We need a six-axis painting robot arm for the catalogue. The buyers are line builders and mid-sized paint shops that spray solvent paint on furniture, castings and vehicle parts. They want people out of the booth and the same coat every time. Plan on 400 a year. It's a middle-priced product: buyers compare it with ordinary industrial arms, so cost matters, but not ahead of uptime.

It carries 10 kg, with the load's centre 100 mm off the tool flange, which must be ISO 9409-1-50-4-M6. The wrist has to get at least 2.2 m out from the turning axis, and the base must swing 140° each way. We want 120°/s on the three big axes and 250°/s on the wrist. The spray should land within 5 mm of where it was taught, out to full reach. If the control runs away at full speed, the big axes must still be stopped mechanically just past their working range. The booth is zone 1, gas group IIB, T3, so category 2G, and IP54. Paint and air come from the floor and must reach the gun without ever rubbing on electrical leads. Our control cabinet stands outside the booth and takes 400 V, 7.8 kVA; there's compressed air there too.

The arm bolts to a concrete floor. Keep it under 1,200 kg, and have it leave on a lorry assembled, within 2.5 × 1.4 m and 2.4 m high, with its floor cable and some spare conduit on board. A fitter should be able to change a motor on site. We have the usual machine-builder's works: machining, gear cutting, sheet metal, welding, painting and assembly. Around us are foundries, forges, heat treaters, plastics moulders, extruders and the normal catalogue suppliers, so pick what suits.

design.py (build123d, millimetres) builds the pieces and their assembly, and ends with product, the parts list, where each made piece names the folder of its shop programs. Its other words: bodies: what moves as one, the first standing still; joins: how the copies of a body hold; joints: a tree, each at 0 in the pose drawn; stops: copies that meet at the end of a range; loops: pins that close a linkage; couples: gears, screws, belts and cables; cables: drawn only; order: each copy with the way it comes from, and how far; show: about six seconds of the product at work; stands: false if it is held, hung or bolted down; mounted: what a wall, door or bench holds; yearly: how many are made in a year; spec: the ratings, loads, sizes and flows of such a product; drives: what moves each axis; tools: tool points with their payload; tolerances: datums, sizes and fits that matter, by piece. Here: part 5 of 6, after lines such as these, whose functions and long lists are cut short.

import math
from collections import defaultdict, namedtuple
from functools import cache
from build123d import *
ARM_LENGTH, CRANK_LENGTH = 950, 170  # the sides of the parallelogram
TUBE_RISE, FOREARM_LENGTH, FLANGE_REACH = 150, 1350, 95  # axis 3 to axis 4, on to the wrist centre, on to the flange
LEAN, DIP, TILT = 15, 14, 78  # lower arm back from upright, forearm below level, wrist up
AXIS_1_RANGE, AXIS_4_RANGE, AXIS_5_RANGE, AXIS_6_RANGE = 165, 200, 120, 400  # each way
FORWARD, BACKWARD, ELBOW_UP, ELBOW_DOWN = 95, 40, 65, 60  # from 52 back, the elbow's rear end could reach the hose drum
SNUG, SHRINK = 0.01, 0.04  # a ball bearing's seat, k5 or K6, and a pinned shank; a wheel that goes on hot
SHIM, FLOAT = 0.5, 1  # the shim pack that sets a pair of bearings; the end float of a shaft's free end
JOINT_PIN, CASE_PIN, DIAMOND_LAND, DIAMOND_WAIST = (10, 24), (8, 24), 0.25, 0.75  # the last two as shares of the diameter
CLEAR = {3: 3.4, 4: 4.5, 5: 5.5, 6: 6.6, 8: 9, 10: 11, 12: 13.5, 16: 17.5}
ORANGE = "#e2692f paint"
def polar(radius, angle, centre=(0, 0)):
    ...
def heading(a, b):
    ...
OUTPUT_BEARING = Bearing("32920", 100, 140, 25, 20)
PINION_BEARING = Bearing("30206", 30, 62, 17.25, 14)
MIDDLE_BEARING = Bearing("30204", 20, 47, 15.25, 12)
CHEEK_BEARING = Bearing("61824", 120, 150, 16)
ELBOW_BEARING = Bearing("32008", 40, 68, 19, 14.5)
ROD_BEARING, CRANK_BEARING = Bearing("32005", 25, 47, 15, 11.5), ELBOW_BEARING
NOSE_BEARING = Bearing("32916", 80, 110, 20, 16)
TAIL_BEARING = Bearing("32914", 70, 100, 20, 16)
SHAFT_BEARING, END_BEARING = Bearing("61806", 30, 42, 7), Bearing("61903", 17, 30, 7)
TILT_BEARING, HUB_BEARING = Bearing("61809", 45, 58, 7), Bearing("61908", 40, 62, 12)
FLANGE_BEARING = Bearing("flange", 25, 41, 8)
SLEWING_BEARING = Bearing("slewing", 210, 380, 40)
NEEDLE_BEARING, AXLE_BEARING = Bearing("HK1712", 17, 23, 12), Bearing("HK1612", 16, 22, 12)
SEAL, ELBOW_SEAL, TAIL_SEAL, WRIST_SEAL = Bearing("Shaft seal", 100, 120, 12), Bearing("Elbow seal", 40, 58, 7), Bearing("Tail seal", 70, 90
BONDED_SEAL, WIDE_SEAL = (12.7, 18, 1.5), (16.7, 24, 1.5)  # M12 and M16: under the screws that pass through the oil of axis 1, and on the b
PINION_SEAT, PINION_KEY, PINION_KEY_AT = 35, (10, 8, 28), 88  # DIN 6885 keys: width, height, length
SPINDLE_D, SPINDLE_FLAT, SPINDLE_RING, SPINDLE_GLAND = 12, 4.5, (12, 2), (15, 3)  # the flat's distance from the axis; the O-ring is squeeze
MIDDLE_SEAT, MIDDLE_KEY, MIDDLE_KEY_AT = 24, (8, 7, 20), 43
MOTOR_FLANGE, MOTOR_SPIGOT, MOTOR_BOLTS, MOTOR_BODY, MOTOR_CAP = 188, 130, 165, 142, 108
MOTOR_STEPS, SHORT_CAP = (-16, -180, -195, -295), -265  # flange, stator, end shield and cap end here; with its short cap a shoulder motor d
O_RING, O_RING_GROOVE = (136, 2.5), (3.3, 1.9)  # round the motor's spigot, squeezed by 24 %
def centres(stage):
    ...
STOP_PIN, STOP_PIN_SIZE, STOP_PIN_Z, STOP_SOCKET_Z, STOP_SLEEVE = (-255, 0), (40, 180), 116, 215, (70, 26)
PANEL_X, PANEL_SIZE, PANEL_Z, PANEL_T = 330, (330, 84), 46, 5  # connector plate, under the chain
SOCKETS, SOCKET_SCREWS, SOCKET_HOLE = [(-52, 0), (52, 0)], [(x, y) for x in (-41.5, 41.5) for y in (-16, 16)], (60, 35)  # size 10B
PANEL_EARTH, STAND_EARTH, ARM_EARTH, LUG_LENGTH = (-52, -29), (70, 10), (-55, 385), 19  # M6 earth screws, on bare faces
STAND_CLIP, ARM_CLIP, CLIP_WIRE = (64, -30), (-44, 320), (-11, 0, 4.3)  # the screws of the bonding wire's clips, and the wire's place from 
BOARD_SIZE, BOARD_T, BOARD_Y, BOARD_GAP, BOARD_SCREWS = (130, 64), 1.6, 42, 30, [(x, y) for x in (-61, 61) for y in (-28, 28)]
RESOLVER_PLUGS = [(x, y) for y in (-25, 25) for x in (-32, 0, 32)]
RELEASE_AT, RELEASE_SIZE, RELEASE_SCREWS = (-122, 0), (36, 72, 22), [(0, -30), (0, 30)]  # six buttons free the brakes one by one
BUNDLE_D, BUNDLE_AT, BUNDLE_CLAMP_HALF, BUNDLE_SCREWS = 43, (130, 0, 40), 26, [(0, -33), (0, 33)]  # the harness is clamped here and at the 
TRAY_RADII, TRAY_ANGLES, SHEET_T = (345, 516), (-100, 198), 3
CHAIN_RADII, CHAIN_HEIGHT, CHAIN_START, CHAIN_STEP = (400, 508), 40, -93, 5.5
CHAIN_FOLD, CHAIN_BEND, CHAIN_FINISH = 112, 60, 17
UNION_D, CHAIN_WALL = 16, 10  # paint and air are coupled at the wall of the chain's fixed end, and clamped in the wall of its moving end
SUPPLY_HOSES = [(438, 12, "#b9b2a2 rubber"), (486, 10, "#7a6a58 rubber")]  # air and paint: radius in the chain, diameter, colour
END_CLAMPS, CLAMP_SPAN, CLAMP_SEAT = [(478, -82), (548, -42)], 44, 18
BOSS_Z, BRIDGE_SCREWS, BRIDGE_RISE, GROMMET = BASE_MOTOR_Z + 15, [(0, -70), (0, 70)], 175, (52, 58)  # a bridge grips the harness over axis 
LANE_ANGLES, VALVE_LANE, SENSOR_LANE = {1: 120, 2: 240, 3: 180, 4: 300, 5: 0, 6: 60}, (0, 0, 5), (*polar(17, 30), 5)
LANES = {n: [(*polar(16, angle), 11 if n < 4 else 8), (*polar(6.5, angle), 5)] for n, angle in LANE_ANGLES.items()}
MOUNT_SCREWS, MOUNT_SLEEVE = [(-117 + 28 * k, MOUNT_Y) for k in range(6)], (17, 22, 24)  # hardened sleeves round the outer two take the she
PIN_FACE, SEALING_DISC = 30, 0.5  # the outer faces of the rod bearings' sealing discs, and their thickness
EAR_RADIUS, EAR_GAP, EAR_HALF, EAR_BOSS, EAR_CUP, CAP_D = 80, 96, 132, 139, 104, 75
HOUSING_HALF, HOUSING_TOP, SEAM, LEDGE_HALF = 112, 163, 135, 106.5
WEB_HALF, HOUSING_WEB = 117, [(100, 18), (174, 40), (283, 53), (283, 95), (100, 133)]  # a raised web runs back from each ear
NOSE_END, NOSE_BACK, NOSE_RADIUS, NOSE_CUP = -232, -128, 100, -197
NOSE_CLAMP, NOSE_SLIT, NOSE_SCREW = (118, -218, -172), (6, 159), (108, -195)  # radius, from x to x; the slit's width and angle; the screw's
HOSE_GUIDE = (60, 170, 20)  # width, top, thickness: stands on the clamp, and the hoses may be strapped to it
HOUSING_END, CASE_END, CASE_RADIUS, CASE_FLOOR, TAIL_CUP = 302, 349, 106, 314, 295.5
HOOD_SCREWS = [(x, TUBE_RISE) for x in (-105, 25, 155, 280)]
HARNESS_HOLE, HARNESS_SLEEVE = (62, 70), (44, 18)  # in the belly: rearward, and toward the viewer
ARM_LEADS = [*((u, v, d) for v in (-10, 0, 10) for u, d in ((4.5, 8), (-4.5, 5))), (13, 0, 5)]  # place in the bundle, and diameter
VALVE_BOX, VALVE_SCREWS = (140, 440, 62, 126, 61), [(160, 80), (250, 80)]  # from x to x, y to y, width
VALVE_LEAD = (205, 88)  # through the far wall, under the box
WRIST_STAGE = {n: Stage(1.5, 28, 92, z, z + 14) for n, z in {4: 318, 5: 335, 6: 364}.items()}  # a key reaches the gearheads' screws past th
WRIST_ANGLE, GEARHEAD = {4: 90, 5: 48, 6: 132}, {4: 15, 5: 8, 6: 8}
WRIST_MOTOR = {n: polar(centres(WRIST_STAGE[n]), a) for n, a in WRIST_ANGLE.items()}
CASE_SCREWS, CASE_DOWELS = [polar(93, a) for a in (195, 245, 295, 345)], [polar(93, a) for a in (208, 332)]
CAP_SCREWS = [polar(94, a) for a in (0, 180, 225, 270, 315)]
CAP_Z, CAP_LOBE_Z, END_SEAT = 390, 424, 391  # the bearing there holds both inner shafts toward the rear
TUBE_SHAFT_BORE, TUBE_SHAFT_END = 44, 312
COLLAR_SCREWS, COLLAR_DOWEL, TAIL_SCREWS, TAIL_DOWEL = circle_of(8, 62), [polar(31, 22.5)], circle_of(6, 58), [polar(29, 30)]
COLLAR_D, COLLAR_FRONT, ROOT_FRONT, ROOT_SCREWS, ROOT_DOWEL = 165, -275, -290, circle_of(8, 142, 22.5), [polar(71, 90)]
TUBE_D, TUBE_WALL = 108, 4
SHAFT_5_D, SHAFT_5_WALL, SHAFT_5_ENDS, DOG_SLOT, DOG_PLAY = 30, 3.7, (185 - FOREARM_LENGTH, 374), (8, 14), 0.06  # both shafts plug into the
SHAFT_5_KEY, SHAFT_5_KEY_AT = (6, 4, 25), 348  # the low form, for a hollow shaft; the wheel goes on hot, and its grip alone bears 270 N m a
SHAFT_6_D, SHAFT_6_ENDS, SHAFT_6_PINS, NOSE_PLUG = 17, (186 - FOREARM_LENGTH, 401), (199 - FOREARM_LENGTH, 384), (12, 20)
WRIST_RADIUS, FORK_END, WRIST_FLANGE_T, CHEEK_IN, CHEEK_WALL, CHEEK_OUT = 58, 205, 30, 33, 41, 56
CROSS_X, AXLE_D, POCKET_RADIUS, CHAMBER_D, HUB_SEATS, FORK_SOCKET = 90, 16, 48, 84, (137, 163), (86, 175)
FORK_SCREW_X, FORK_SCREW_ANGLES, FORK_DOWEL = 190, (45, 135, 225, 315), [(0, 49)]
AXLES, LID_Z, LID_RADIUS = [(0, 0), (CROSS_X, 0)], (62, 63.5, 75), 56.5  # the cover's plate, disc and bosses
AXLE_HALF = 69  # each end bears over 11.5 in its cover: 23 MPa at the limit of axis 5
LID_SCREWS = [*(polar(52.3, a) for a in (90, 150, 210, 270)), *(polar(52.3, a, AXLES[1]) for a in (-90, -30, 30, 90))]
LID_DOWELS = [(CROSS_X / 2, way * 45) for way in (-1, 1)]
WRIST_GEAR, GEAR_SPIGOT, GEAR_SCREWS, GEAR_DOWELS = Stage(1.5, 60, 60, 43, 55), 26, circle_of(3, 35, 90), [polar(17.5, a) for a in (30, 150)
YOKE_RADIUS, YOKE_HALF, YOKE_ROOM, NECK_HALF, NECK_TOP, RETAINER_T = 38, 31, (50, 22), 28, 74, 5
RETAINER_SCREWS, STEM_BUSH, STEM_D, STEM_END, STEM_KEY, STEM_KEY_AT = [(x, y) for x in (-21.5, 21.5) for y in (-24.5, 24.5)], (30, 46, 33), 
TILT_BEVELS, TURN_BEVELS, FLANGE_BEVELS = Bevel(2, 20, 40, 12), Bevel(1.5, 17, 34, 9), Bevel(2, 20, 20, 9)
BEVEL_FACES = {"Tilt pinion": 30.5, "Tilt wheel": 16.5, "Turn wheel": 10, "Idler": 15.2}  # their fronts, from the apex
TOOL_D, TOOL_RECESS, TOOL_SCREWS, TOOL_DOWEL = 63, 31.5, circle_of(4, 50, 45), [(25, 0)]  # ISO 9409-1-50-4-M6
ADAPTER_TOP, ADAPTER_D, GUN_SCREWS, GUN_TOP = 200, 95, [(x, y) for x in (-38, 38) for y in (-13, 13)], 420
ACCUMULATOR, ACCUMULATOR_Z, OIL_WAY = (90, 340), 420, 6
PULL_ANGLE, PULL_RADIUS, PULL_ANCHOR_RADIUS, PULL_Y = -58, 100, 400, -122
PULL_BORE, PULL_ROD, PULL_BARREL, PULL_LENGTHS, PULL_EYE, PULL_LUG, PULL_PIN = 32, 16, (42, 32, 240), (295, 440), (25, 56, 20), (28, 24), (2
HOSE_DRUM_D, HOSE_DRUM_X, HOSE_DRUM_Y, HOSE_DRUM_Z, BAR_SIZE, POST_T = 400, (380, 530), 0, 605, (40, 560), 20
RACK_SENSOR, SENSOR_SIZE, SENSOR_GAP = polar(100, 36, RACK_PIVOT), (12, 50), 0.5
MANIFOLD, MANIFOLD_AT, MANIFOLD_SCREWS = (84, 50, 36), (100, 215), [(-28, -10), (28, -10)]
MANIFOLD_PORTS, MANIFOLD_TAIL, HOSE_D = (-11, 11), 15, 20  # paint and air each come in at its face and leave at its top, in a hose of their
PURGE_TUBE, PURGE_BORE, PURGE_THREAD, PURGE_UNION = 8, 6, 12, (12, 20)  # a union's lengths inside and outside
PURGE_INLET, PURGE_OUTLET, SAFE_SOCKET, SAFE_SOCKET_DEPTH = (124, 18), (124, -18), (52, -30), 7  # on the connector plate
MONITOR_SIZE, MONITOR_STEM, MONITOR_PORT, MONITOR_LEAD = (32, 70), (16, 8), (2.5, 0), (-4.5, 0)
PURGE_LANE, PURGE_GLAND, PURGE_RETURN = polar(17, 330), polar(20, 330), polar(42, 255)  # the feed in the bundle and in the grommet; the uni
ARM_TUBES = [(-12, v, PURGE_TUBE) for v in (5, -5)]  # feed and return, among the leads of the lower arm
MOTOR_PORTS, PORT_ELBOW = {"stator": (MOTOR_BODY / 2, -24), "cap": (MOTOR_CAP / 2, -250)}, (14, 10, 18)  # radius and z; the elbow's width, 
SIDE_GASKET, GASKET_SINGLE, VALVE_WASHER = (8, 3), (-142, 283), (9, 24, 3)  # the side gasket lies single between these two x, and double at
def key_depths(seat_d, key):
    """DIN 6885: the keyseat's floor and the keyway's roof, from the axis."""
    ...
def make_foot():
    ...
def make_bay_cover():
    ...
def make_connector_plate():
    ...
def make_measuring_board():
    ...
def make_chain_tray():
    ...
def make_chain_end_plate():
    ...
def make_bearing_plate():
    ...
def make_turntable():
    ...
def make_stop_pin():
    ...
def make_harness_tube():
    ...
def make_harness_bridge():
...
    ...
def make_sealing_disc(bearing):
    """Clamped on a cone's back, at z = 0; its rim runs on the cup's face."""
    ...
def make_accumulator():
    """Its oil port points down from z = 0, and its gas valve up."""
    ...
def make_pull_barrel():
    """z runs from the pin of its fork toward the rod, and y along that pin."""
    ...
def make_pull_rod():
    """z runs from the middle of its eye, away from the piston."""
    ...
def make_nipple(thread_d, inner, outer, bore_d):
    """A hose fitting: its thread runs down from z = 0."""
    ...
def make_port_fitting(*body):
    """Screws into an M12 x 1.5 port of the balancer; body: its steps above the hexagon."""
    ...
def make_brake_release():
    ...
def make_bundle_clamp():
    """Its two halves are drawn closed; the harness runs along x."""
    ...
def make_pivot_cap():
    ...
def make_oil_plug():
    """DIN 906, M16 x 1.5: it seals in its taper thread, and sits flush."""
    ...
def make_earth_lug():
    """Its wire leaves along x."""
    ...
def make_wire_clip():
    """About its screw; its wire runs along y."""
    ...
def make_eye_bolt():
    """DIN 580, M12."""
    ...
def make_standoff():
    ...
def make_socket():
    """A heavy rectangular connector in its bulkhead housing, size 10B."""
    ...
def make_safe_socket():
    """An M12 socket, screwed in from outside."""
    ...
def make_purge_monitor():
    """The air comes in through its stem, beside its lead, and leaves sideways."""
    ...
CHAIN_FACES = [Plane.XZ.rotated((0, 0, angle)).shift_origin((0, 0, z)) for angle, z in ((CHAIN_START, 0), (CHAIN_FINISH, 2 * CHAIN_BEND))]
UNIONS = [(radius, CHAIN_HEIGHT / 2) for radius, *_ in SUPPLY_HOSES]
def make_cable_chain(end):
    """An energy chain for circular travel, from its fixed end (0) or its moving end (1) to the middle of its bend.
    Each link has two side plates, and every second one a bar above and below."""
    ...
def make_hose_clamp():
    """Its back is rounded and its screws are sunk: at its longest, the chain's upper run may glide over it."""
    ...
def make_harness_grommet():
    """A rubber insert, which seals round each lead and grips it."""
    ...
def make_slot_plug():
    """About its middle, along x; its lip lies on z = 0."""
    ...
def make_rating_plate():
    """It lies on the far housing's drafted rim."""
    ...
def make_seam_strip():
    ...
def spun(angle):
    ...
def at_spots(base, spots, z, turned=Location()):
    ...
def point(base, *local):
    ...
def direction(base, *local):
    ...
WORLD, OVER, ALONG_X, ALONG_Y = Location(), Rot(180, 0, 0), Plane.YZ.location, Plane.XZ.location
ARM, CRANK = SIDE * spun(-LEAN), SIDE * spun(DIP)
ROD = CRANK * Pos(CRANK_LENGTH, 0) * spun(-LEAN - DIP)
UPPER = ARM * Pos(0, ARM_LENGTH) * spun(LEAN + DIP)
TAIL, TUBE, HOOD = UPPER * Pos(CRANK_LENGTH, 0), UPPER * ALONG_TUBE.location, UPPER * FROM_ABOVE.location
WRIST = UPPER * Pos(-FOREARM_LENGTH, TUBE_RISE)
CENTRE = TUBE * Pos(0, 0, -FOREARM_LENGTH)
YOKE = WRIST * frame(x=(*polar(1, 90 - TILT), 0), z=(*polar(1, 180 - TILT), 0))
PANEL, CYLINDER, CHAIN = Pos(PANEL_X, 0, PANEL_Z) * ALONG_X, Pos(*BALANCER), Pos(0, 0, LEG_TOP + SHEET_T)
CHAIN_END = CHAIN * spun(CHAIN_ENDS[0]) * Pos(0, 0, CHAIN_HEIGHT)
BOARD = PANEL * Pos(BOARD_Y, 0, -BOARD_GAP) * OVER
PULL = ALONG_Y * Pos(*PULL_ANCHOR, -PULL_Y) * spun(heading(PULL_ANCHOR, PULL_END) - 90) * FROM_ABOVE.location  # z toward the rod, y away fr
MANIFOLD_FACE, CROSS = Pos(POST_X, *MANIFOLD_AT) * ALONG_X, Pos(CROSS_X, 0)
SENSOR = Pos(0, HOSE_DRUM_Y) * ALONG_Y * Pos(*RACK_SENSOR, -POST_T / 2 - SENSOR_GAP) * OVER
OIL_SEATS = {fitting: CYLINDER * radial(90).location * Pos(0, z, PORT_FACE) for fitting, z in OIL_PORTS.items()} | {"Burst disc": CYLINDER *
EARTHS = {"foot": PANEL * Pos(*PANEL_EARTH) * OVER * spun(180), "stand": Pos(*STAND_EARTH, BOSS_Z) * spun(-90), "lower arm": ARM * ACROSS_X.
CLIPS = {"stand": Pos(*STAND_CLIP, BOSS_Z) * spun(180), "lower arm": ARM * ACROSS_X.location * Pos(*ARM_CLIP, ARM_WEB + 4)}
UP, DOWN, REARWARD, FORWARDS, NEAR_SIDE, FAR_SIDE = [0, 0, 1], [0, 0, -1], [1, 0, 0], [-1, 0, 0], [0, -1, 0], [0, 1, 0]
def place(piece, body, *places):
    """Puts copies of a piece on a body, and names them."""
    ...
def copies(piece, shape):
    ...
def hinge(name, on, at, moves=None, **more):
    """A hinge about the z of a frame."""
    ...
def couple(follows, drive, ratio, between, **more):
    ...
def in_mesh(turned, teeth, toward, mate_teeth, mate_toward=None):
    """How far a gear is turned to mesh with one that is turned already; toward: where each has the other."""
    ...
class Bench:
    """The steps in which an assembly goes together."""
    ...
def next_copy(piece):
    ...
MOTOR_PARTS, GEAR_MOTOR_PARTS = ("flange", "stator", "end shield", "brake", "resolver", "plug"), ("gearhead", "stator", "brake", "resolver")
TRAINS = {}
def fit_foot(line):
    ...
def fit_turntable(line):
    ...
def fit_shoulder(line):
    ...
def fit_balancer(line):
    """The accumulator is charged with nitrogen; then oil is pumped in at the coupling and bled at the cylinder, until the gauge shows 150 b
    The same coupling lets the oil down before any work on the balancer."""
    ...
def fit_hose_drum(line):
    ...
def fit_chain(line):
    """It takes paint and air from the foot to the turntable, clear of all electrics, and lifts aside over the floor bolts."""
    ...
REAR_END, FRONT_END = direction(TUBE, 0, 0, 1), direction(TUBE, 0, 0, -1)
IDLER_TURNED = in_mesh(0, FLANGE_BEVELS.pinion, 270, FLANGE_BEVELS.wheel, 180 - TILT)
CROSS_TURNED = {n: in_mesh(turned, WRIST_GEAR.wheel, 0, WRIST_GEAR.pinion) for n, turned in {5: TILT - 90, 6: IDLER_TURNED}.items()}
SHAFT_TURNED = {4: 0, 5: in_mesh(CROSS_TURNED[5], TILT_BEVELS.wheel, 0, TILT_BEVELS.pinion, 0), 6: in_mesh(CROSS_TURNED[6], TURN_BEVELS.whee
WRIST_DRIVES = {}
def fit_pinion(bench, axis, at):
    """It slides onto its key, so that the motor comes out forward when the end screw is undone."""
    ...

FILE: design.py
def fit_wrist_drives(bench):
    """The gear case with its three gear motors, and the tube shaft."""
    case, pinions, nose = Bench(), {}, TUBE * Pos(0, 0, NOSE_CUP) * OVER
    bench.cup(NOSE_BEARING, "upper arm", nose, "Elbow housing-1")
    case.put("Gear case", "upper arm", TUBE)
    case.put("Tail seal", "upper arm", TUBE * Pos(0, 0, TAIL_CUP - 1 - TAIL_SEAL.width), REAR_END, 70, "Gear case-1")
    for n, stage in WRIST_STAGE.items():
        face, toward = TUBE * Pos(*WRIST_MOTOR[n], HOUSING_END), WRIST_ANGLE[n]
        at, output, rotor = face * spun(toward), f"axis {n} gearhead", f"axis {n} rotor"
        turned = in_mesh(SHAFT_TURNED[n], stage.wheel, toward, stage.pinion)
        fixed = [name for part in GEAR_MOTOR_PARTS for name in place(f"Axis {n} motor {part}", "upper arm", at)]
        moving = [*place(f"Axis {n} motor output", output, face * spun(turned)), *place(f"Axis {n} motor rotor", rotor, at)]
        case.step(fixed + moving, FRONT_END, 60)
        case.screws(5, 16, "upper arm", at_spots(TUBE, gearhead_bolts(n), CASE_FLOOR - 4))
        hinge(output, "upper arm", at)
        hinge(rotor, "upper arm", at)
        # Axes 5 and 6 are differentials: their pinions turn by the sum of axis 4 and their own shaft, and a couple names only one
        couple(output, {4: "axis 4", 5: "shaft 5", 6: "shaft 6"}[n], -stage.wheel / stage.pinion, [f"Axis {n} pinion-1", f"Axis {n} wheel-1"])
        couple(rotor, output, GEARHEAD[n], moving[::-1], unit=True)
        WRIST_DRIVES[n] = [fixed[1], moving[1]]
        pinions[n] = TUBE * Pos(*WRIST_MOTOR[n]) * spun(turned)
    bench.joint_pins(TUBE * Pos(0, 0, HOUSING_END), CASE_DOWELS, "Elbow housing-1", CASE_PIN, "upper arm")
    bench.take("gear case", case, REAR_END, 230)
    bench.screws(8, 50, "upper arm", at_spots(TUBE, CASE_SCREWS, CASE_END - 12))
    bench.bearing(TAIL_BEARING, TUBE * Pos(0, 0, TAIL_CUP), ("upper arm", "Gear case-1"), ("forearm", None), REAR_END)
    shaft = Bench()
    shaft.put("Tube shaft", "forearm", TUBE)
    shaft.dowels(6, 20, "forearm", at_spots(TUBE, TAIL_DOWEL, TUBE_SHAFT_END), "Tube shaft-1")
    shaft.fix("Diamond pin 8x24", "forearm", at_spots(TUBE, COLLAR_DOWEL, NOSE_END, spun(heading((0, 0), *COLLAR_DOWEL)) * OVER), 30, "Tube shaft-1")
    shaft.put(f"Inner ring {NOSE_BEARING.name}", "forearm", nose, FRONT_END, 60, "Tube shaft-1")
    bench.take("tube shaft", shaft, FRONT_END, 570)
    bench.put("Shaft seal", "upper arm", TUBE * Pos(0, 0, NOSE_END + 1), FRONT_END, 30, "Elbow housing-1")
    bench.put("Collar", "forearm", TUBE, FRONT_END, 40)
    bench.screws(8, 40, "forearm", at_spots(TUBE, COLLAR_SCREWS, NOSE_END - 25, OVER))
    bench.put("Preload spring", "forearm", TUBE * Pos(0, 0, TAIL_CUP + TAIL_BEARING.width), REAR_END, 50)
    bench.put("Axis 4 wheel", "forearm", TUBE, REAR_END, 50)
    bench.screws(6, 25, "forearm", at_spots(TUBE, TAIL_SCREWS, WRIST_STAGE[4].z1 - 7))
    fit_pinion(bench, 4, pinions[4])
    return pinions


def fit_forearm(bench, pinions):
    hinge("axis 4", "upper arm", TUBE, "forearm", range=[-AXIS_4_RANGE, AXIS_4_RANGE])
    hinge("shaft 5", "forearm", TUBE)
    hinge("shaft 6", "forearm", TUBE)
    tube, outer, inner = Bench(), Bench(), Bench()
    tube.put("Forearm tube", "forearm", TUBE)
    tube.put("Root flange", "forearm", TUBE, REAR_END, 20, "Forearm tube-1", "weld")
    tube.put("Wrist flange", "forearm", TUBE, FRONT_END, 20, "Forearm tube-1", "weld")
    bench.dowels(8, 24, "forearm", at_spots(TUBE, ROOT_DOWEL, COLLAR_FRONT, OVER), "Collar-1")
    bench.take("forearm tube", tube, FRONT_END, 30)
    bench.screws(8, 30, "forearm", at_spots(TUBE, ROOT_SCREWS, ROOT_FRONT, OVER))
    five, six = (TUBE * spun(SHAFT_TURNED[n]) for n in (5, 6))
    outer.put("Axis 5 shaft", "shaft 5", five)
    outer.bearing(SHAFT_BEARING, TUBE * Pos(0, 0, WRIST_STAGE[4].z1 - SHAFT_BEARING.width), ("forearm", None), ("shaft 5", "Axis 5 shaft-1"), REAR_END)
    outer.put("Key {}x{}x{}".format(*SHAFT_5_KEY), "shaft 5", five * Pos(key_depths(SHAFT_5_D, SHAFT_5_KEY)[0], 0, SHAFT_5_KEY_AT), direction(five, 1, 0, 0), 20, "Axis 5 shaft-1")
    outer.put("Axis 5 wheel", "shaft 5", five, REAR_END, 50, "Axis 5 shaft-1")
    bench.take("axis 5 shaft", outer, REAR_END, SHAFT_5_ENDS[1] - SHAFT_5_ENDS[0] + 20)
    fit_pinion(bench, 5, pinions[5])
    fit_pinion(bench, 6, pinions[6])
    inner.put("Axis 6 shaft", "shaft 6", six)
    inner.dowels(4, 16, "shaft 6", [six * Pos(0, 0, SHAFT_6_PINS[0]) * ALONG_X], "Axis 6 shaft-1")
    inner.put("Axis 6 wheel", "shaft 6", six, REAR_END, 40)
    inner.dowels(5, 30, "shaft 6", [six * Pos(0, 0, SHAFT_6_PINS[1]) * ALONG_X], "Axis 6 wheel-1")
    bench.bearing(SHAFT_BEARING, TUBE * Pos(0, 0, WRIST_STAGE[6].z0), ("shaft 6", None), ("shaft 5", "Axis 5 shaft-1"), REAR_END, 30)
    bench.take("axis 6 shaft", inner, REAR_END, SHAFT_6_ENDS[1] - SHAFT_6_ENDS[0] + 20)
    bench.shim(END_BEARING, "shaft 6", TUBE * Pos(0, 0, END_SEAT - SHIM), REAR_END)  # leaves 0.05 of end float
    bench.bearing(END_BEARING, TUBE * Pos(0, 0, END_SEAT), ("upper arm", None), ("shaft 6", "Axis 6 shaft-1"), REAR_END, 30)


def wrist_gear(bench, body, at, hub, screw, pin):
    """Goes on a hub with its needle bearing; screw, pin: their lengths."""
    gear = next_copy("Wrist gear")
    bench.fix("Wrist gear", body, [at], 30)
    bench.fix("Axle bearing", body, [at * Pos(0, 0, WRIST_GEAR.z0)], 20, gear)
    bench.dowels(5, pin, body, at_spots(at, GEAR_DOWELS, WRIST_GEAR.z1 - pin / 2), hub)
    bench.screws(5, screw, body, at_spots(at, GEAR_SCREWS, WRIST_GEAR.z1 - 5.5))
    return gear


def gear_cluster(bench, wheel, body, at):
    """A bevel wheel and a spur gear, which turn as one on an axle."""
    cluster = Bench()
    hub = cluster.put(wheel, body, at)
    cluster.fix("Axle bearing", body, [at * Pos(0, 0, WRIST_GEAR.z0 - 4 - AXLE_BEARING.width)], 30, hub)
    gear = wrist_gear(cluster, body, at, hub, 16, 20)
    bench.take(body, cluster, direction(at, 0, 0, 1), 70)
    return gear

def fit_wrist(bench):
    """The tilt gears lie on the far side, the turn gears on the near one; seen from either, the tube lies toward +x."""
    far, tool_way = WRIST * OVER, direction(YOKE, 0, 0, 1)
    hinge("axis 5", "forearm", far, "yoke", range=[-AXIS_5_RANGE - TILT, AXIS_5_RANGE - TILT])
    hinge("tilt gears", "forearm", far * CROSS)
    hinge("turn gears", "forearm", WRIST * CROSS)
    hinge("idler", "yoke", WRIST)
    hinge("axis 6", "yoke", YOKE, "tool", range=[-AXIS_6_RANGE, AXIS_6_RANGE])
    wrist, pinions, yoke, cover = Bench(), Bench(), Bench(), Bench()
    wrist.put("Wrist fork", "forearm", WRIST)
    for side in (WRIST, far):
        wrist.fix("Wrist seal", "forearm", [side * Pos(0, 0, CHEEK_IN + 0.5)], 30, "Wrist fork-1")
        wrist.dowels(8, 16, "forearm", at_spots(side, LID_DOWELS, CHEEK_OUT - 2), "Wrist fork-1")
    five, six = (CENTRE * Pos(0, 0, CROSS_X) * spun(SHAFT_TURNED[n]) for n in (5, 6))
    pinions.put("Tilt pinion", "shaft 5", five)
    for z in (44, 81):
        pinions.put("Needle bearing", "shaft 5", five * Pos(0, 0, z), REAR_END, 75, "Tilt pinion-1")
    pinions.shim(HUB_BEARING, "shaft 5", five * Pos(0, 0, HUB_SEATS[0] - CROSS_X - SHIM), REAR_END)
    for x in HUB_SEATS:
        if x == HUB_SEATS[1]:
            pinions.put("Hub spacer", "forearm", CENTRE, REAR_END, 70)
        pinions.bearing(HUB_BEARING, CENTRE * Pos(0, 0, x), ("forearm", "Wrist fork-1"), ("shaft 5", "Tilt pinion-1"), REAR_END, 80)
    pinions.put("Pinion washer", "shaft 6", six * Pos(0, 0, BEVEL_FACES["Tilt pinion"] - 1), FRONT_END, 20)
    pinions.shim(NEEDLE_BEARING, "shaft 6", six * Pos(0, 0, BEVEL_FACES["Tilt pinion"] - 1 - SHIM), FRONT_END)
    pinions.put("Turn pinion", "shaft 6", six, FRONT_END, 110)
    wrist.take("wrist pinions", pinions, REAR_END, 110)
    yoke.put("Yoke", "yoke", YOKE)
    yoke.put("Flange bevel", "tool", YOKE, tool_way, 70)
    yoke.put("Stem bush", "yoke", YOKE, tool_way, 50, "Yoke-1")
    yoke.bearing(FLANGE_BEARING, YOKE * Pos(0, 0, FLANGE_SEAT), ("yoke", "Stem bush-1"), ("tool", None), tool_way, 20)
    yoke.put("Bearing retainer", "yoke", YOKE, tool_way, 20)
    yoke.screws(4, 12, "yoke", at_spots(YOKE, RETAINER_SCREWS, NECK_TOP + RETAINER_T), "Countersunk screw")
    spindle = Bench()
    spindle.put("Tool flange", "tool", YOKE)
    spindle.put("Key {}x{}x{}".format(*STEM_KEY), "tool", YOKE * Pos(key_depths(STEM_D, STEM_KEY)[0], 0, STEM_KEY_AT), direction(YOKE, 1, 0, 0), 20, "Tool flange-1")
    yoke.take("tool flange", spindle, tool_way, 50)
    yoke.screws(6, 55, "tool", [YOKE * Pos(0, 0, FLANGE_SCREW_Z)])
    yoke.bearing(TILT_BEARING, WRIST * Pos(0, 0, YOKE_HALF - TILT_BEARING.width), ("yoke", "Yoke-1"), ("idler", None), direction(WRIST, 0, 0, 1), 20)
    yoke.shim(TILT_BEARING, "idler", WRIST * Pos(0, 0, YOKE_HALF), direction(WRIST, 0, 0, 1))
    wrist.take("yoke", yoke, FRONT_END, 130)
    tilt = far * spun(TILT - 90)
    wrist.fix("Trunnion", "yoke", [tilt], 40)
    yoke_gear = wrist_gear(wrist, "yoke", tilt, "Yoke-1", 25, 30)
    tilt_gear = gear_cluster(wrist, "Tilt wheel", "tilt gears", far * CROSS * spun(CROSS_TURNED[5]))
    idler_gear = gear_cluster(wrist, "Idler", "idler", WRIST * spun(IDLER_TURNED))
    wrist.fix("Axle spacer", "forearm", [WRIST * CROSS * Pos(0, 0, 0.1 - BEVEL_FACES["Tilt wheel"])], 80)
    turn_gear = gear_cluster(wrist, "Turn wheel", "turn gears", WRIST * CROSS * spun(CROSS_TURNED[6]))
    for side in (far, WRIST):
        wrist.fix("Thrust washer", "forearm", at_spots(side, AXLES, WRIST_GEAR.z1), 20)
        wrist.shim(AXLE_BEARING, "forearm", at_spots(side, AXLES, CHEEK_OUT), direction(side, 0, 0, 1))
    cover.put("Wrist cover", "forearm", far)
    cover.fix("Wrist axle", "forearm", at_spots(WRIST, AXLES, -AXLE_HALF), 20, "Wrist cover-1")
    wrist.take("wrist cover", cover, direction(far, 0, 0, 1), 150)
    wrist.fix("Wrist cover", "forearm", [WRIST], 20)
    for side in (far, WRIST):
        wrist.screws(4, 16, "forearm", at_spots(side, LID_SCREWS, LID_Z[0]), "Button screw")
    bench.dowels(6, 20, "forearm", at_spots(CENTRE, FORK_DOWEL, FORK_END, OVER), "Wrist flange-1")
    bench.take("wrist", wrist, FRONT_END, 50)
    for angle in FORK_SCREW_ANGLES:
        bench.screws(8, 25, "forearm", [WRIST * fork_screw_plane(angle).location * Pos(0, FORK_SCREW_X, TUBE_D / 2 + 1.5)], "Countersunk screw")
    couple("tilt gears", "axis 5", -1, [tilt_gear, yoke_gear])
    couple("shaft 5", "tilt gears", -TILT_BEVELS.wheel / TILT_BEVELS.pinion, ["Tilt pinion-1", "Tilt wheel-1"])
    couple("idler", "axis 6", -1, ["Idler-1", "Flange bevel-1"])
    couple("turn gears", "idler", -1, [turn_gear, idler_gear])  # they turn by the sum of axis 5 and the idler
    couple("shaft 6", "turn gears", -TURN_BEVELS.wheel / TURN_BEVELS.pinion, ["Turn pinion-1", "Turn wheel-1"])


def fit_upper_arm(line):
    hinge("axis 3", "lower arm", UPPER * OVER, "upper arm", range=[LEAN + DIP - ELBOW_DOWN, LEAN + DIP + ELBOW_UP])
    bench = Bench()
    bench.put("Elbow housing", "upper arm", UPPER)
    bench.fix("Harness sleeve", "upper arm", [HOOD * Pos(HARNESS_HOLE[0], -HARNESS_HOLE[1], 73)], 30, "Elbow housing-1")
    bench.put("Arch gasket", "upper arm", TUBE, direction(TUBE, 0, 1, 0), 120, "Elbow housing-1", "glue")
    clamp, slit = Bench(), TUBE * spun(NOSE_SLIT[1])
    clamp.put("Nose clamp", "upper arm", slit, to="Elbow housing-1", how="clamp")
    clamp.put("Hose guide", "upper arm", TUBE * Pos(0, 0, NOSE_CLAMP[2] - 1 - HOSE_GUIDE[2]), direction(TUBE, 0, 1, 0), 30, "Nose clamp-1", "weld")
    bench.take("nose clamp", clamp, FRONT_END, 80)
    bench.screws(6, 30, "upper arm", [slit * ALONG_Y * Pos(*NOSE_SCREW, -NOSE_SLIT[0] / 2 - 12) * OVER])
    bench.fix("Rod spacer", "rod", [TAIL], 60)
    for side in (TAIL, TAIL * OVER):
        bench.bearing(ROD_BEARING, side * Pos(0, 0, rod_cup(ROD_BEARING)), ("upper arm", "Elbow housing-1"), ("rod", None), direction(side, 0, 0, 1), 30)
        bench.fix(f"Sealing disc {ROD_BEARING.name}", "rod", [side * Pos(0, 0, PIN_FACE - SEALING_DISC)], 20)
    for side in (UPPER, UPPER * OVER):
        bench.fix("Elbow seal", "upper arm", [side * Pos(0, 0, EAR_GAP + 0.5)], 50, "Elbow housing-1")
        bench.cup(ELBOW_BEARING, "upper arm", side * Pos(0, 0, EAR_CUP), "Elbow housing-1")
    fit_forearm(bench, fit_wrist_drives(bench))
    fit_wrist(bench)
    bench.joint_pins(TUBE * Pos(0, 0, CASE_END), CASE_DOWELS, "Gear case-1", CASE_PIN, "upper arm")
    bench.put("Rear cap", "upper arm", TUBE, REAR_END, 60)
    bench.screws(5, 35, "upper arm", at_spots(TUBE, CAP_SCREWS, CASE_END + 25))
    line.take("upper arm", bench, direction(ARM, 0, 1, 0), 220)
    for side in (UPPER, UPPER * OVER):
        way, pin = direction(side, 0, 0, 1), Bench()
        line.shim(ELBOW_BEARING, "lower arm", side * Pos(0, 0, 62), way)
        journal = pin.put("Elbow pin", "lower arm", side)
        pin.cone(ELBOW_BEARING, "lower arm", side * Pos(0, 0, EAR_CUP), journal)
        line.take(journal.lower(), pin, way, 90)
        line.screws(16, 80, "lower arm", [side * Pos(0, 0, 112)])
        line.put("Elbow cap", "upper arm", side, way, 20, "Elbow housing-1")
    line.put("Rod pin", "rod", ROD * Pos(0, ARM_LENGTH), NEAR_SIDE, 110)
    line.screws(12, 100, "rod", [ROD * Pos(0, ARM_LENGTH, 40)])
    line.put("Case gasket", "upper arm", TUBE, direction(TUBE, 0, 1, 0), 160, "Gear case-1", "glue")
    for side in (HOOD * Pos(0, 0, SEAM + SIDE_GASKET[0] / 2) * turned for turned in (WORLD, OVER)):
        line.put("Side gasket", "upper arm", side, direction(side, 0, 1, 0), 30, "Elbow housing-1", "glue")
    line.put("Elbow cover", "upper arm", HOOD, direction(HOOD, 0, 0, 1), 170)
    for turned in (WORLD, OVER):
        line.screws(5, 16, "upper arm", [UPPER * Pos(*spot) * turned * Pos(0, 0, HOOD_FACE) for spot in HOOD_SCREWS], "Countersunk screw")


def fit_spray_equipment(line):
    way = direction(YOKE, 0, 0, 1)
    line.put("Valve washer", "upper arm", UPPER * Pos(*VALVE_LEAD, -WEB_HALF) * OVER, FAR_SIDE, 20, "Elbow housing-1", "glue")
    line.put("Valve box", "upper arm", UPPER, FAR_SIDE, 30)
    line.screws(8, 30, "upper arm", at_spots(UPPER, VALVE_SCREWS, -WEB_HALF - 15, OVER))
    line.fix("Swivel elbow", "upper arm", [TUBE * Pos(0, 0, CAP_LOBE_Z - 4)], 20)
    line.dowels(6, 20, "tool", at_spots(YOKE, TOOL_DOWEL, FLANGE_REACH), "Tool flange-1")
    line.put("Gun adapter", "tool", YOKE, way, 30)
    line.screws(6, 60, "tool", at_spots(YOKE, TOOL_SCREWS, FLANGE_REACH + 50))
    line.put("Spray gun", "tool", YOKE, way, 30)
    line.screws(6, 20, "tool", at_spots(YOKE, GUN_SCREWS, ADAPTER_TOP + 8))


LINE = Bench()
for fit in (fit_foot, fit_turntable, fit_shoulder, fit_balancer, fit_upper_arm, fit_hose_drum, fit_chain, fit_spray_equipment):
    fit(LINE)


# ================================================================ cables and hoses
# Rails, all from the cabinet through the two large sockets on the foot; its two stop contactors cut the first two, and its purge relay cuts all three and the serial line:
#   400 V three-phase from six drives, 7.8 kVA: 10 A rated and 19 A for seconds for motors 1 to 3 (2.5 mm2), 1.3 A and 2.6 A for motors 4 to 6 (0.75 mm2)
#   24 V 4 A for the six brakes, from the brake contactor
#   24 V 2 A that stays on after a stop: 1 A for the brake release, 0.3 A for the measuring board, which makes its own 5 V and 3.3 V, and 0.3 A for the valve box
# Three intrinsically safe NAMUR loops, 8.2 V 8 mA, come from the cabinet's isolating amplifiers through the safe socket: the purge monitor's flow and pressure switches, and the rack's sensor.
# The purge relay closes once 30 l/min have left the monitor for 8 minutes, and drops when the pressure there falls under 100 Pa; then the purge starts again.
# Each motor has a power lead to its plug, and a resolver lead from J1 to J6 of the measuring board. The 18 phases and the earth come from the power socket.
# The cores of brakes and thermal protectors branch off behind the plate, and are drawn within the power leads
# Each brake's core passes a changeover button of the brake release, which while it is held feeds that brake alone from the rail that stays on.
# The cabinet's breakers and drives guard each rail. Stand and upper arm are earthed through their motors' leads; foot and lower arm have earth screws.
# The valve box has a lead from the signal socket; the two channels of the rack sensor's amplifier lie in series with the stop buttons.
# The board talks RS-422 to the cabinet through J7 and the signal socket. The stop buttons are on the cabinet and its pendant.
def stop(body, base, at, way=None):
    return [body, point(base, *at), way and direction(base, *Vector(way).normalized())]


def cable(d, finish, *stops):
    """Where a stop gives no direction, the cable heads from the stop before to the one after."""
    for k, here in enumerate(stops):
        before, at, after = (Vector(stops[min(max(k + step, 0), len(stops) - 1)][1]) for step in (-1, 0, 1))
        legs = [leg.normalized() for leg in (at - before, after - at) if leg.length]
        here[2] = here[2] or [round(v, 4) for v in sum(legs, Vector()).normalized()]
    return {"d": d, "finish": finish, "through": list(stops)}


def main_motor_way(axis, lane, side):
    """From the top of axis 1 to the plug; side: where the lead lies across the plug."""
    motor, (x, y), reach, plug = TRAINS[axis].motor_at, lane, MOTOR_BODY / 2 + 10, MOTOR_STEPS[1] + 10
    if axis == 1:
        return [stop("stand", WORLD, (x + 25, y + 45, 552 + side)), stop("stand", motor, (reach + 10, side, plug + 25), (-1, 0, 0))]
    over = [stop("stand", WORLD, (x - 38, y - 30, 550)), stop("stand", WORLD, (-125, -80 - side, 512)), stop("stand", WORLD, (-205, -88 - side, 500), (-1, 0, -0.1))]
    loop = [stop("stand", WORLD, (x - 32, y - 8, 540)), stop("stand", WORLD, (-68 + side, -62, 470)), stop("stand", WORLD, (-72, -76, 405 + side))]
    return [*over, stop("stand", motor, (reach, side, plug + 60), (0, 0, -1))] if axis == 2 else [*loop, stop("stand", motor, (reach, side, plug), (0, 0, 1))]


def arm_way(u, v):
    """From the top of axis 1, close along the near cheek and clear of the crank pin, into the elbow housing; u, v: the lead's place in the bundle."""
    return [stop("stand", WORLD, (u - 12, v - 64, 580), (-0.4, -0.15, 1)), stop("stand", WORLD, (u - 75, v - 66, 682), (-1, 0, 0.5)), stop("lower arm", ARM, (u - 42, 70, 66 - v), (0, 1, 0)),
            stop("lower arm", ARM, (u - 42, 720, 52 - v), (0, 1, 0)), stop("lower arm", ARM, (u + 14, 864 - u, 52 - v), (1, 0.1, 0)), stop("lower arm", ARM, (u + 88, 925, 58 - v), (0, 1, 0)),
            stop("upper arm", UPPER, (HARNESS_HOLE[0] + u, 70, HARNESS_HOLE[1] - v), (0, 1, 0)), stop("upper arm", UPPER, (HARNESS_HOLE[0] + u, 96, HARNESS_HOLE[1] - v), (0, 1, 0))]


def wrist_motor_way(axis, side):
    """On to the plug; the leads lie in two rows of three."""
    u, v, _ = ARM_LEADS[2 * (axis - 4) + (side < 0)]
    plug = TUBE * Pos(*WRIST_MOTOR[axis], HOUSING_END) * spun(WRIST_ANGLE[axis])
    x, y = polar(centres(WRIST_STAGE[axis]) + 35, WRIST_ANGLE[axis])
    across = [stop("upper arm", TUBE, (x - 45, y - 12 + u, -20))] * (axis != 6)
    return [*arm_way(u, v), stop("upper arm", TUBE, (v - 68, 25 + u, 5), (0, 1, -0.5)), *across, stop("upper arm", plug, (35, 0.7 * side, GEAR_MOTOR_STEPS[-1] + 2), (0, 0, 1))]


def through_axis_1(x, y):
    """From the clamp in the foot to the grommet in the bridge."""
    clamp, _, z = BUNDLE_AT
    return [*(stop("foot", WORLD, (along, y, z + x), FORWARDS) for along in (clamp + 14, 45)), stop("foot", WORLD, (x, y, z + 45), UP), stop("stand", WORLD, (x, y, BOSS_Z + BRIDGE_RISE + 8), UP)]


CABLES, INWARD = [], (0, 0, -1)
for axis, pair in LANES.items():
    for (x, y, d), side in zip(pair, (5, -5)):
        lane = x, y
        if side > 0:
            source = [stop("foot", PANEL, (SOCKETS[0][0] + 0.7 * y, 0.7 * x, PANEL_T), INWARD), stop("foot", WORLD, (255, y - 48, PANEL_Z + 0.8 * x))]
        else:
            source = [stop("foot", BOARD, (*RESOLVER_PLUGS[axis - 1], BOARD_T + 6), (0, 0, 1))]
        CABLES.append(cable(d, "#3a3a3c rubber", *source, *through_axis_1(*lane), *(main_motor_way(axis, lane, 1.6 * side) if axis < 4 else wrist_motor_way(axis, side))))
CABLES.append(cable(7, "#3a3a3c rubber", stop("foot", PANEL, (*SOCKETS[1], PANEL_T), INWARD), stop("foot", PANEL, (*SOCKETS[1], 6 - BOARD_GAP), INWARD)))
CABLES.append(cable(5, "#3a3a3c rubber", *(stop("foot", PANEL, (x, 0, z), way) for x, z, way in [(SOCKETS[1][0] - 8, PANEL_T, INWARD), (26, -15, (-1, 0, 0)), (-12, -15, (-1, 0, 0)), (-30, -33, INWARD)]),
                    *through_axis_1(*VALVE_LANE[:2]), *arm_way(*ARM_LEADS[-1][:2]), stop("upper arm", UPPER, (125, 108, 66)), stop("upper arm", UPPER, (VALVE_LEAD[0] - 15, 88, 0)),
                    stop("upper arm", UPPER, (*VALVE_LEAD, -88), INWARD)))  # to the valve box
CABLES.append(cable(6, "#3a3a3c rubber", stop("foot", PANEL, (*RELEASE_AT, PANEL_T), INWARD), *(stop("foot", PANEL, (x, 18, -18), (1, 0, 0)) for x in (-95, 10)),
                    stop("foot", PANEL, (SOCKETS[1][0] - 18, 10, PANEL_T), (0, 0, 1))))  # from the brake release
CABLES.append(cable(SENSOR_LANE[2], "#3a3a3c rubber", stop("foot", PANEL, (SAFE_SOCKET[0], SAFE_SOCKET[1] + 2.5, PANEL_T - SAFE_SOCKET_DEPTH), INWARD),
                    *(stop("foot", PANEL, at, (1, 0.4, 0)) for at in [(70, -20, -22), (100, -8, -22)]), stop("foot", PANEL, (118, 0, -42), INWARD),
                    *through_axis_1(*SENSOR_LANE[:2]), *(stop("stand", WORLD, at) for at in [(45, 15, 540), (85, 25, 480), (105, 35, 345), (200, 60, 320), (300, 105, 300), (370, 100, 262)]),
                    stop("stand", SENSOR, (0, 0, SENSOR_SIZE[1]), INWARD)))  # to the rack's sensor
MONITOR = PANEL * Pos(*PURGE_OUTLET, PANEL_T - MONITOR_STEM[1])
CABLES.append(cable(4, "#5b9bd5 rubber", stop("foot", MONITOR, MONITOR_LEAD, INWARD), *(stop("foot", PANEL, at, (-1, -0.15, 0)) for at in [(103, -20, -19), (69, -30, -19)]),
                    stop("foot", PANEL, (SAFE_SOCKET[0], SAFE_SOCKET[1] - 2.5, PANEL_T - SAFE_SOCKET_DEPTH), (0, 0, 1))))  # from the purge monitor


def lug_end(body, way):
    return stop(body, EARTHS[body], (LUG_LENGTH, 0, 2.9), (way, 0, 0))


CABLES += [
    cable(4, "#9db81e rubber", lug_end("foot", 1), stop("foot", PANEL, (-92, -16, -20)), stop("foot", PANEL, (-77, 0, -12), (0, 0, 1)), stop("foot", PANEL, (-77, 0, PANEL_T), (0, 0, 1))),  # earth, 4 mm2
    cable(4, "#9db81e rubber", lug_end("stand", 1), stop("stand", CLIPS["stand"], CLIP_WIRE, (0, 1, 0)), *(stop("stand", WORLD, at) for at in [(68, -90, 385), (24, -68, 540), (-50, -70, 660)]),
          *(stop("lower arm", ARM, at) for at in [(15, 80, 62), (42, 230, 55)]), stop("lower arm", CLIPS["lower arm"], CLIP_WIRE, (0, 1, 0)), lug_end("lower arm", -1)),  # bonds the lower arm to the stand
]


def motor_port(axis, part, way):
    """At the mouth of a purge elbow; way: 1 out of the motor, -1 into it."""
    (radius, z), (_, rise, reach) = MOTOR_PORTS[part], PORT_ELBOW
    return stop("stand", TRAINS[axis].motor_at, (reach, radius + rise, z), (way, 0, 0))


def arm_tube_way(tube):
    """Through the window under the arm's head the tubes lie beside the leads."""
    u, v, _ = ARM_TUBES[tube]
    way = arm_way(u, v)
    return [*way[:3], arm_way(u, v + 25)[3], *arm_way(0, v + 25)[4:6], *way[6:]]


def purge_tube(*stops):
    """A bare point lies on the stand."""
    return cable(PURGE_TUBE, "#2c2c2e plastic", *(stop("stand", WORLD, at) if isinstance(at, tuple) else at for at in stops))


# The purge line. The grey hose brings the cabinet's air. It is drawn from the outer hose clamp on, and hangs wholly on the foot, outside the chain's way
INLET, PURGE_CLAMP = PANEL * Pos(*PURGE_INLET, PANEL_T), CHAIN_END * Pos(*END_CLAMPS[1], SHEET_T) * Pos(0, 40, 13)
PURGE_LOOP = [(75, -610, 155), (150, -565, 155), (190, -510, 140), (230, -485, 75), (295, -450, 50), (355, -395, 60), (440, -220, 80), (490, -30, 80), (450, 100, 80)]
TO_MOTOR = {1: [(45, 10, 555), (35, 170, 565)], 3: [(10, 205, 345), (-80, 110, 345)], 2: [(-150, -50, 335), (-210, 0, 345), (-255, 40, 395), (-280, 65, 475), (-310, 80, 500)]}
TO_THE_ARM, IN_THE_ELBOW = [(-290, -115, 515), (-195, -75, 510), (-70, -60, 515)], [(-5, 165, 60), (-20, 217, -39), (88, 229, -80)]
CABLES += [
    cable(14, "#b9b2a2 rubber", *(stop("foot", PURGE_CLAMP, (x, 0, 0), (1, 0, 0)) for x in (-13, 13)), *(stop("foot", WORLD, at) for at in PURGE_LOOP), stop("foot", INLET, (0, 0, PURGE_UNION[1]), INWARD)),
    purge_tube(stop("foot", INLET, (0, 0, -PURGE_UNION[0]), INWARD), stop("foot", INLET, (-8, 0, -75)), *through_axis_1(*PURGE_LANE)[:-1], through_axis_1(*PURGE_GLAND)[-1], *TO_MOTOR[1], motor_port(1, "cap", -1)),
    purge_tube(motor_port(1, "stator", 1), *TO_MOTOR[3], motor_port(3, "stator", -1)),
    purge_tube(motor_port(3, "cap", 1), *TO_MOTOR[2], motor_port(2, "cap", -1)),
    purge_tube(motor_port(2, "stator", 1), *TO_THE_ARM, *arm_tube_way(0),
               *(stop("upper arm", UPPER, at) for at in IN_THE_ELBOW)),  # tied to the leads of motor 5, it ends open, across the elbow housing from the return
    purge_tube(stop("stand", WORLD, (*PURGE_RETURN, BOSS_Z + BRIDGE_RISE + SHEET_T + PURGE_UNION[1]), UP), *arm_tube_way(1)),  # the return
]

# The balancer's oil hose, for 250 bar
CABLES.append(cable(10, "black rubber", stop("stand", OIL_SEATS["Oil nipple"], (0, 0, 20), (0, 0, 1)), *(stop("stand", WORLD, at) for at in [(80, -94, 338), (100, -84, 410), (72, -100, 505), (28, PULL_Y, 560)]),
                    stop("barrel", PULL, (PULL_BARREL[0] / 2 + 14, 0, PULL_BARREL[2] - 12), (-1, 0, 0))))

# The spare conduit lies in two layers on the drum; air and paint leave the manifold in a hose each, and the two hang in a loop behind the arm
DRUM, CONDUIT_D = Pos(0, HOSE_DRUM_Y, HOSE_DRUM_Z) * ALONG_X, 48
COIL_RADIUS = (HOSE_DRUM_D + CONDUIT_D) / 2 + 1


def coil(turn):
    """Three turns toward the rear, and three back on top of them."""
    layer, row = min(max(turn - 2.5, 0), 1), min(turn, 2.5, 5.75 - turn) / 2.5
    angle = 360 * turn - 60
    return stop("rack", DRUM, (*polar(COIL_RADIUS + CONDUIT_D * layer, angle), HOSE_DRUM_X[0] + 25 + 100 * max(row, 0)), (*polar(1, angle + 90), 0))


CABLES.append(cable(CONDUIT_D, "black plastic", *(coil(k / 8) for k in range(48))))
for angle in (140, 260):
    for shift in (-1.5, 1.5):  # straps
        strap = DRUM * spun(angle + shift) * Pos(COIL_RADIUS + 23, 0, sum(HOSE_DRUM_X) / 2) * ALONG_Y
        CABLES.append(cable(13, ORANGE.replace("paint", "plastic"), *(stop("rack", strap, (x, y, 0)) for x, y in [(-44, 83), (30, 83), (57, 50), (57, -50), (30, -83), (-44, -83)])))
    buckle = DRUM * spun(angle) * Pos(COIL_RADIUS + 23, 0, sum(HOSE_DRUM_X) / 2) * ALONG_Y
    CABLES.append(cable(22, "chrome", *(stop("rack", buckle, (x, 81, 0)) for x in (-5, 20))))
for layer in range(3):  # the floor cable, hung over the rear bar
    x = HOSE_DRUM_X[1] + 24 + 21 * layer
    CABLES.append(cable(20, "#a9a9a2 rubber", *(stop("rack" if z > HOSE_DRUM_Z else "stand", WORLD, (x, y - 12 * layer, z + 14 * layer)) for y, z in [(0, 850), (115, 770), (150, 520), (70, 220), (-60, 110), (-175, 220), (-195, 520), (-125, 780), (-5, 850)])))
# Paint and air run in the chain from their unions to the clamp in its moving end; from there to the manifold they turn with the stand
TO_THE_MANIFOLD = [[(420, 95, 235), (400, 75, 225), (360, 80, 215)], [(455, 100, 225), (415, 90, 205), (370, 105, 205)]]


def in_the_chain(body, radius, start, z, way):
    """Along one run, from its end piece to the bend; way: 1 if the hose heads for the bend."""
    count = round((CHAIN_FOLD - start) / (4 * CHAIN_STEP))
    return [stop(body, CHAIN * spun(start + (CHAIN_FOLD - start) * (k + 1) / count), (radius, 0, z), (0, way, 0)) for k in range(count)][::way]

for (radius, d, finish), union, port, tail in zip(SUPPLY_HOSES, UNIONS, MANIFOLD_PORTS, TO_THE_MANIFOLD):
    CABLES.append(cable(d, finish, stop("foot", CHAIN * CHAIN_FACES[0].location, (*union, -CHAIN_WALL), INWARD), *in_the_chain("foot", radius, CHAIN_START, union[1], 1),
                        stop("foot", CHAIN * spun(CHAIN_FOLD), (radius, CHAIN_BEND, union[1] + CHAIN_BEND), UP), *in_the_chain("stand", radius, CHAIN_FINISH, union[1] + 2 * CHAIN_BEND, -1),
                        stop("stand", CHAIN * CHAIN_FACES[1].location, union, (0, 0, 1)), *(stop("stand", WORLD, at) for at in tail),
                        stop("stand", MANIFOLD_FACE, (port, 0, MANIFOLD[2] + MANIFOLD_TAIL), INWARD)))


def hanging_loop(port):
    shift = port - MANIFOLD_PORTS[0]
    low = [(300, 180, 385), (200, 355, 330), (-110, 365, 450), (-150, 380, 850), (-50, 404, 1200), (100, 404, 1223), (270, 316, 1150)]
    high = [(480, 100, 1090), (570, -40, 1216), (590, -60, 1460)]
    tail = stop("stand", MANIFOLD_FACE, (port, MANIFOLD[1] / 2 + MANIFOLD_TAIL, MANIFOLD[2] / 2), (0, 1, 0))
    return [tail] + [stop(body, WORLD, (x - shift / 2, y + shift, z)) for body, row in (("stand", low), ("upper arm", high)) for x, y, z in row]


STRAPS = [(-620, 77, -30), (-800, 74, -38), (-900, 68, -52)]  # along the tube, and where they hold the hoses
SLACK_LOOP, WRIST_COIL = (-20, 145, 65), (35, 4, 22)  # its centre and radius; radius, turns and pitch


def to_the_gun(outlet, lane):
    """Only the valve box, the straps and the gun hold these hoses. A loop beside the elbow gives axis 4 the 100 mm that it winds on to the tube, four times over;
    a recoil coil behind the wrist gives 790 mm, of which axes 5 and 6 take 450."""
    (x, y, r), (radius, turns, pitch) = SLACK_LOOP, WRIST_COIL
    loop = [stop("upper arm", UPPER, (*polar(r, 270 - 90 * k, (x, y)), -182 - 7 * k - lane), (*polar(1, 180 - 90 * k), 0)) for k in range(5)]
    strapped = [stop("forearm", TUBE, (u, v - 5 + lane, along), INWARD) for along, u, v in STRAPS]
    coiled = [stop("forearm", CENTRE, (*polar(radius, 270 + 90 * k, (115, 20)), 210 - pitch * k / 4 - lane), (*polar(1, 90 * k), -0.1)) for k in range(4 * turns + 1)]
    return [stop("upper arm", UPPER, (VALVE_BOX[0], 78, outlet), (-1, 0, 0)), *loop, stop("upper arm", UPPER, (-330, 120 + lane, -115)), *strapped, stop("forearm", CENTRE, (62, -72 + lane, 320)), *coiled,
            stop("yoke", YOKE, (75 + lane / 3, 70, 80 + lane)), stop("tool", YOKE, (62 + lane / 3, -25, 120 + lane))]


SWIVEL = TUBE * Pos(0, 0, CAP_LOBE_Z - 4)
CABLES += [
    cable(HOSE_D, "black rubber", *hanging_loop(MANIFOLD_PORTS[0]), stop("upper arm", SWIVEL, (0, -85, 127), (0, 1, 0))),  # air, to the swivel
    cable(16, "black rubber", stop("upper arm", SWIVEL, (38, 0, 127), (1, 0, 0)), stop("upper arm", UPPER, (528, 128, -120)), stop("upper arm", UPPER, (VALVE_BOX[1], 100, -145), (-1, 0, 0))),  # and on to the valve box
    cable(HOSE_D, "black rubber", *hanging_loop(MANIFOLD_PORTS[1]), *(stop("upper arm", UPPER, at) for at in [(545, 60, -25), (500, 210, -50), (415, 305, -65), (270, 385, -70), (125, 400, -80), (-35, 385, -100), (-160, 320, -128), (-130, 150, -150)]),
          stop("upper arm", UPPER, (VALVE_BOX[0], 105, -155), (1, 0, 0))),  # paint, over the cover to the valve box
    cable(10, "#4a4440 rubber", *to_the_gun(-150, 0), stop("tool", YOKE, (10, -100, 290)), stop("tool", YOKE, (0, -110, GUN_TOP - 27), (0, 0, 1))),  # paint
    cable(8, "#4a4440 rubber", *to_the_gun(-165, 11), stop("tool", YOKE, (10, -62, 270)), stop("tool", YOKE, (0, -54, GUN_TOP - 65), (0, 0, 1))),  # atomising air
]
for along, x, y in STRAPS:  # round the tube and both hoses
    toward = heading((0, 0), (x, y))
    loop = [(polar(TUBE_D / 2 + 2.5, toward + a), a) for a in range(65, 300, 46)] + [(polar(15, toward + a, (x, y)), a) for a in (-65, 0, 65)]
    for row in (-5, 0, 5):
        CABLES.append(cable(5, "#9a9c9e plastic", *(stop("forearm", TUBE, (*at, along + row), (*polar(1, toward + a + 90), 0)) for at, a in loop + loop[:1])))


if __name__ == "__main__":
    assembly = Compound(children=[
        *copies("Foot", make_foot()),  # Foot
        *copies("Bundle clamp", make_bundle_clamp()),  # Bundle clamp
        *copies("Connector plate", make_connector_plate()),  # Connector plate
        *copies("Standoff", make_standoff()),  # Standoff
        *copies("Measuring board", make_measuring_board()),  # Measuring board
        *copies("Power socket", make_socket()),  # Power socket
        *copies("Signal socket", make_socket()),  # Signal socket
        *copies("Safe socket", make_safe_socket()),  # Safe socket
        *copies("Purge union", make_nipple(PURGE_THREAD, *PURGE_UNION, PURGE_BORE)),  # Purge union
        *copies("Purge monitor", make_purge_monitor()),  # Purge monitor
        *copies("Brake release", make_brake_release()),  # Brake release
        *copies("Bulkhead union", make_nipple(UNION_D, 10, 28, 8)),  # Bulkhead union
        *copies("Earth lug", make_earth_lug()),  # Earth lug
        *copies("Bay cover", make_bay_cover()),  # Bay cover
        *copies("Chain tray", make_chain_tray()),  # Chain tray
        *copies("Cable chain", make_cable_chain(0)),  # Cable chain
        *copies("Cable chain upper run", make_cable_chain(1)),  # Cable chain upper run
        *copies("Chain end plate", make_chain_end_plate()),  # Chain end plate
        *copies("Hose clamp", make_hose_clamp()),  # Hose clamp
        *copies("Outer ring slewing", make_crossed_roller(SLEWING_BEARING, True)),  # Outer ring slewing
        *copies("Inner ring slewing", make_crossed_roller(SLEWING_BEARING, False)),  # Inner ring slewing
        *copies("Output wheel", make_output_wheel()),  # Output wheel
        *copies("Output pinion shaft", make_output_pinion_shaft()),  # Output pinion shaft
        *copies("Second wheel", make_second_wheel()),  # Second wheel
        *copies("Middle pinion shaft", make_middle_pinion_shaft()),  # Middle pinion shaft
        *copies("First wheel", make_first_wheel()),  # First wheel
        *copies("Motor pinion", make_motor_pinion()),  # Motor pinion
        *copies("Bearing plate", make_bearing_plate()),  # Bearing plate
        *copies("Oil plug", make_oil_plug()),  # Oil plug
        *copies("Shaft seal", make_shaft_seal(SEAL)),  # Shaft seal
        *copies("Bonded seal", make_ring(*BONDED_SEAL)),  # Bonded seal
        *copies("Shim 50x62", make_shim(PINION_BEARING)),  # Shim 50x62
        *copies("Shim 37x47", make_shim(MIDDLE_BEARING)),  # Shim 37x47
        *copies("Eccentric sleeve", make_eccentric_sleeve()),  # Eccentric sleeve
        *copies("Setting spindle", make_setting_spindle()),  # Setting spindle
        *copies("Spindle ring", make_o_ring(*SPINDLE_RING)),  # Spindle ring
        *copies("Setting lever", make_setting_lever()),  # Setting lever
        *copies("Outer ring 30206", make_outer_ring(PINION_BEARING)),  # Outer ring 30206
        *copies("Inner ring 30206", make_inner_ring(PINION_BEARING)),  # Inner ring 30206
        *copies("Outer ring 30204", make_outer_ring(MIDDLE_BEARING)),  # Outer ring 30204
        *copies("Inner ring 30204", make_inner_ring(MIDDLE_BEARING)),  # Inner ring 30204
        *copies("Key 10x8x28", make_key(PINION_KEY)),  # Key 10x8x28
        *copies("Key 8x7x20", make_key(MIDDLE_KEY)),  # Key 8x7x20
        *copies("Harness liner", make_harness_liner()),  # Harness liner
        *copies("Turntable", make_turntable()),  # Turntable
        *copies("Stop pin", make_stop_pin()),  # Stop pin
        *copies("Stop sleeve", make_ring(STOP_PIN_SIZE[0] - 0.5, *STOP_SLEEVE)),  # Stop sleeve
        *copies("Wire clip", make_wire_clip()),  # Wire clip
        *copies("Main motor flange", make_motor_part("flange")),  # Main motor flange
        *copies("Main motor stator", make_motor_part("stator")),  # Main motor stator
        *copies("Main motor end shield", make_motor_part("end shield")),  # Main motor end shield
        *copies("Main motor brake", make_motor_part("brake")),  # Main motor brake
        *copies("Main motor resolver", make_motor_part("resolver")),  # Main motor resolver
        *copies("Main motor plug", make_motor_part("plug")),  # Main motor plug
        *copies("Main motor cap", make_motor_part("cap")),  # Main motor cap
        *copies("Main motor rotor", make_motor_part("rotor")),  # Main motor rotor
        *copies("O-ring", make_o_ring(*O_RING)),  # O-ring
        *copies("Spring pin 5x30", make_dowel(5 + SHRINK, 30)),  # Spring pin 5x30
        *copies("Balancer barrel", make_pull_barrel()),  # Balancer barrel
        *copies("Balancer rod", make_pull_rod()),  # Balancer rod
        *copies("Set screw", make_set_screw(8, 16)),  # Set screw
        *copies("Harness tube", make_harness_tube()),  # Harness tube
        *copies("Spacer sleeve", make_ring(CLEAR[8], 16, BRIDGE_RISE)),  # Spacer sleeve
        *copies("Harness bridge", make_harness_bridge()),  # Harness bridge
        *copies("Harness grommet", make_harness_grommet()),  # Harness grommet
        *copies("Near gear housing", make_gear_housing(1)),  # Near gear housing
        *copies("Near gear lid", make_gear_lid(1)),  # Near gear lid
        *copies("Outer ring 32920", make_outer_ring(OUTPUT_BEARING)),  # Outer ring 32920
        *copies("Inner ring 32920", make_inner_ring(OUTPUT_BEARING)),  # Inner ring 32920
        *copies("Shim 110x140", make_shim(OUTPUT_BEARING)),  # Shim 110x140
        *copies("Eye bolt", make_eye_bolt()),  # Eye bolt
        *copies("Shoulder motor cap", make_motor_part("cap", SHORT_CAP)),  # Shoulder motor cap
        *copies("Locating sleeve", make_ring(*MOUNT_SLEEVE)),  # Locating sleeve
        *copies("Lower arm", make_lower_arm()),  # Lower arm
        *copies("Buffer", make_buffer()),  # Buffer
        *copies("Balancer pin", make_balancer_pin()),  # Balancer pin
        *copies("Circlip", make_circlip()),  # Circlip
        *copies("Rod", make_rod()),  # Rod
        *copies("Crank spacer", make_rod_spacer(CRANK_BEARING)),  # Crank spacer
        *copies("Outer ring 32008", make_outer_ring(ELBOW_BEARING)),  # Outer ring 32008
        *copies("Inner ring 32008", make_inner_ring(ELBOW_BEARING)),  # Inner ring 32008
        *copies("Sealing disc 32008", make_sealing_disc(CRANK_BEARING)),  # Sealing disc 32008
        *copies("Crank", make_crank()),  # Crank
        *copies("Crank pin", make_crank_pin()),  # Crank pin
        *copies("Crank washer", make_crank_washer()),  # Crank washer
        *copies("Outer ring 61824", make_outer_ring(CHEEK_BEARING)),  # Outer ring 61824
        *copies("Inner ring 61824", make_inner_ring(CHEEK_BEARING)),  # Inner ring 61824
        *copies("Far gear housing", make_gear_housing(-1)),  # Far gear housing
        *copies("Far gear lid", make_gear_lid(-1)),  # Far gear lid
        *copies("Stop block", make_stop_block()),  # Stop block
        *copies("Stop buffer", make_stop_buffer()),  # Stop buffer
        *copies("Rating plate", make_rating_plate()),  # Rating plate
        *copies("Bearing carrier", make_bearing_carrier()),  # Bearing carrier
        *copies("Seam strip", make_seam_strip()),  # Seam strip
        *copies("Near oval cover", make_oval_cover(1)),  # Near oval cover
        *copies("Far oval cover", make_oval_cover(-1)),  # Far oval cover
        *copies("Slot plug", make_slot_plug()),  # Slot plug
        *copies("Balancer base", make_balancer_base()),  # Balancer base
        *copies("Balancer tube", make_balancer_tube()),  # Balancer tube
        *copies("Balancer band", make_balancer_band()),  # Balancer band
        *copies("Oil nipple", make_nipple(12, 10, 20, OIL_WAY)),  # Oil nipple
        *copies("Fill coupling", make_port_fitting((13, 16), (18, 32))),  # Fill coupling
        *copies("Pressure gauge", make_port_fitting((13, 16), (40, 38))),  # Pressure gauge
        *copies("Burst disc", make_port_fitting((15, 12))),  # Burst disc
        *copies("Accumulator seal", make_ring(*WIDE_SEAL)),  # Accumulator seal
        *copies("Accumulator", make_accumulator()),  # Accumulator
        *copies("Balancer cap", make_balancer_cap()),  # Balancer cap
        *copies("Pivot cap", make_pivot_cap()),  # Pivot cap
        *copies("Elbow housing", make_elbow_housing()),  # Elbow housing
        *copies("Harness sleeve", make_harness_sleeve()),  # Harness sleeve
        *copies("Arch gasket", make_arch_gasket()),  # Arch gasket
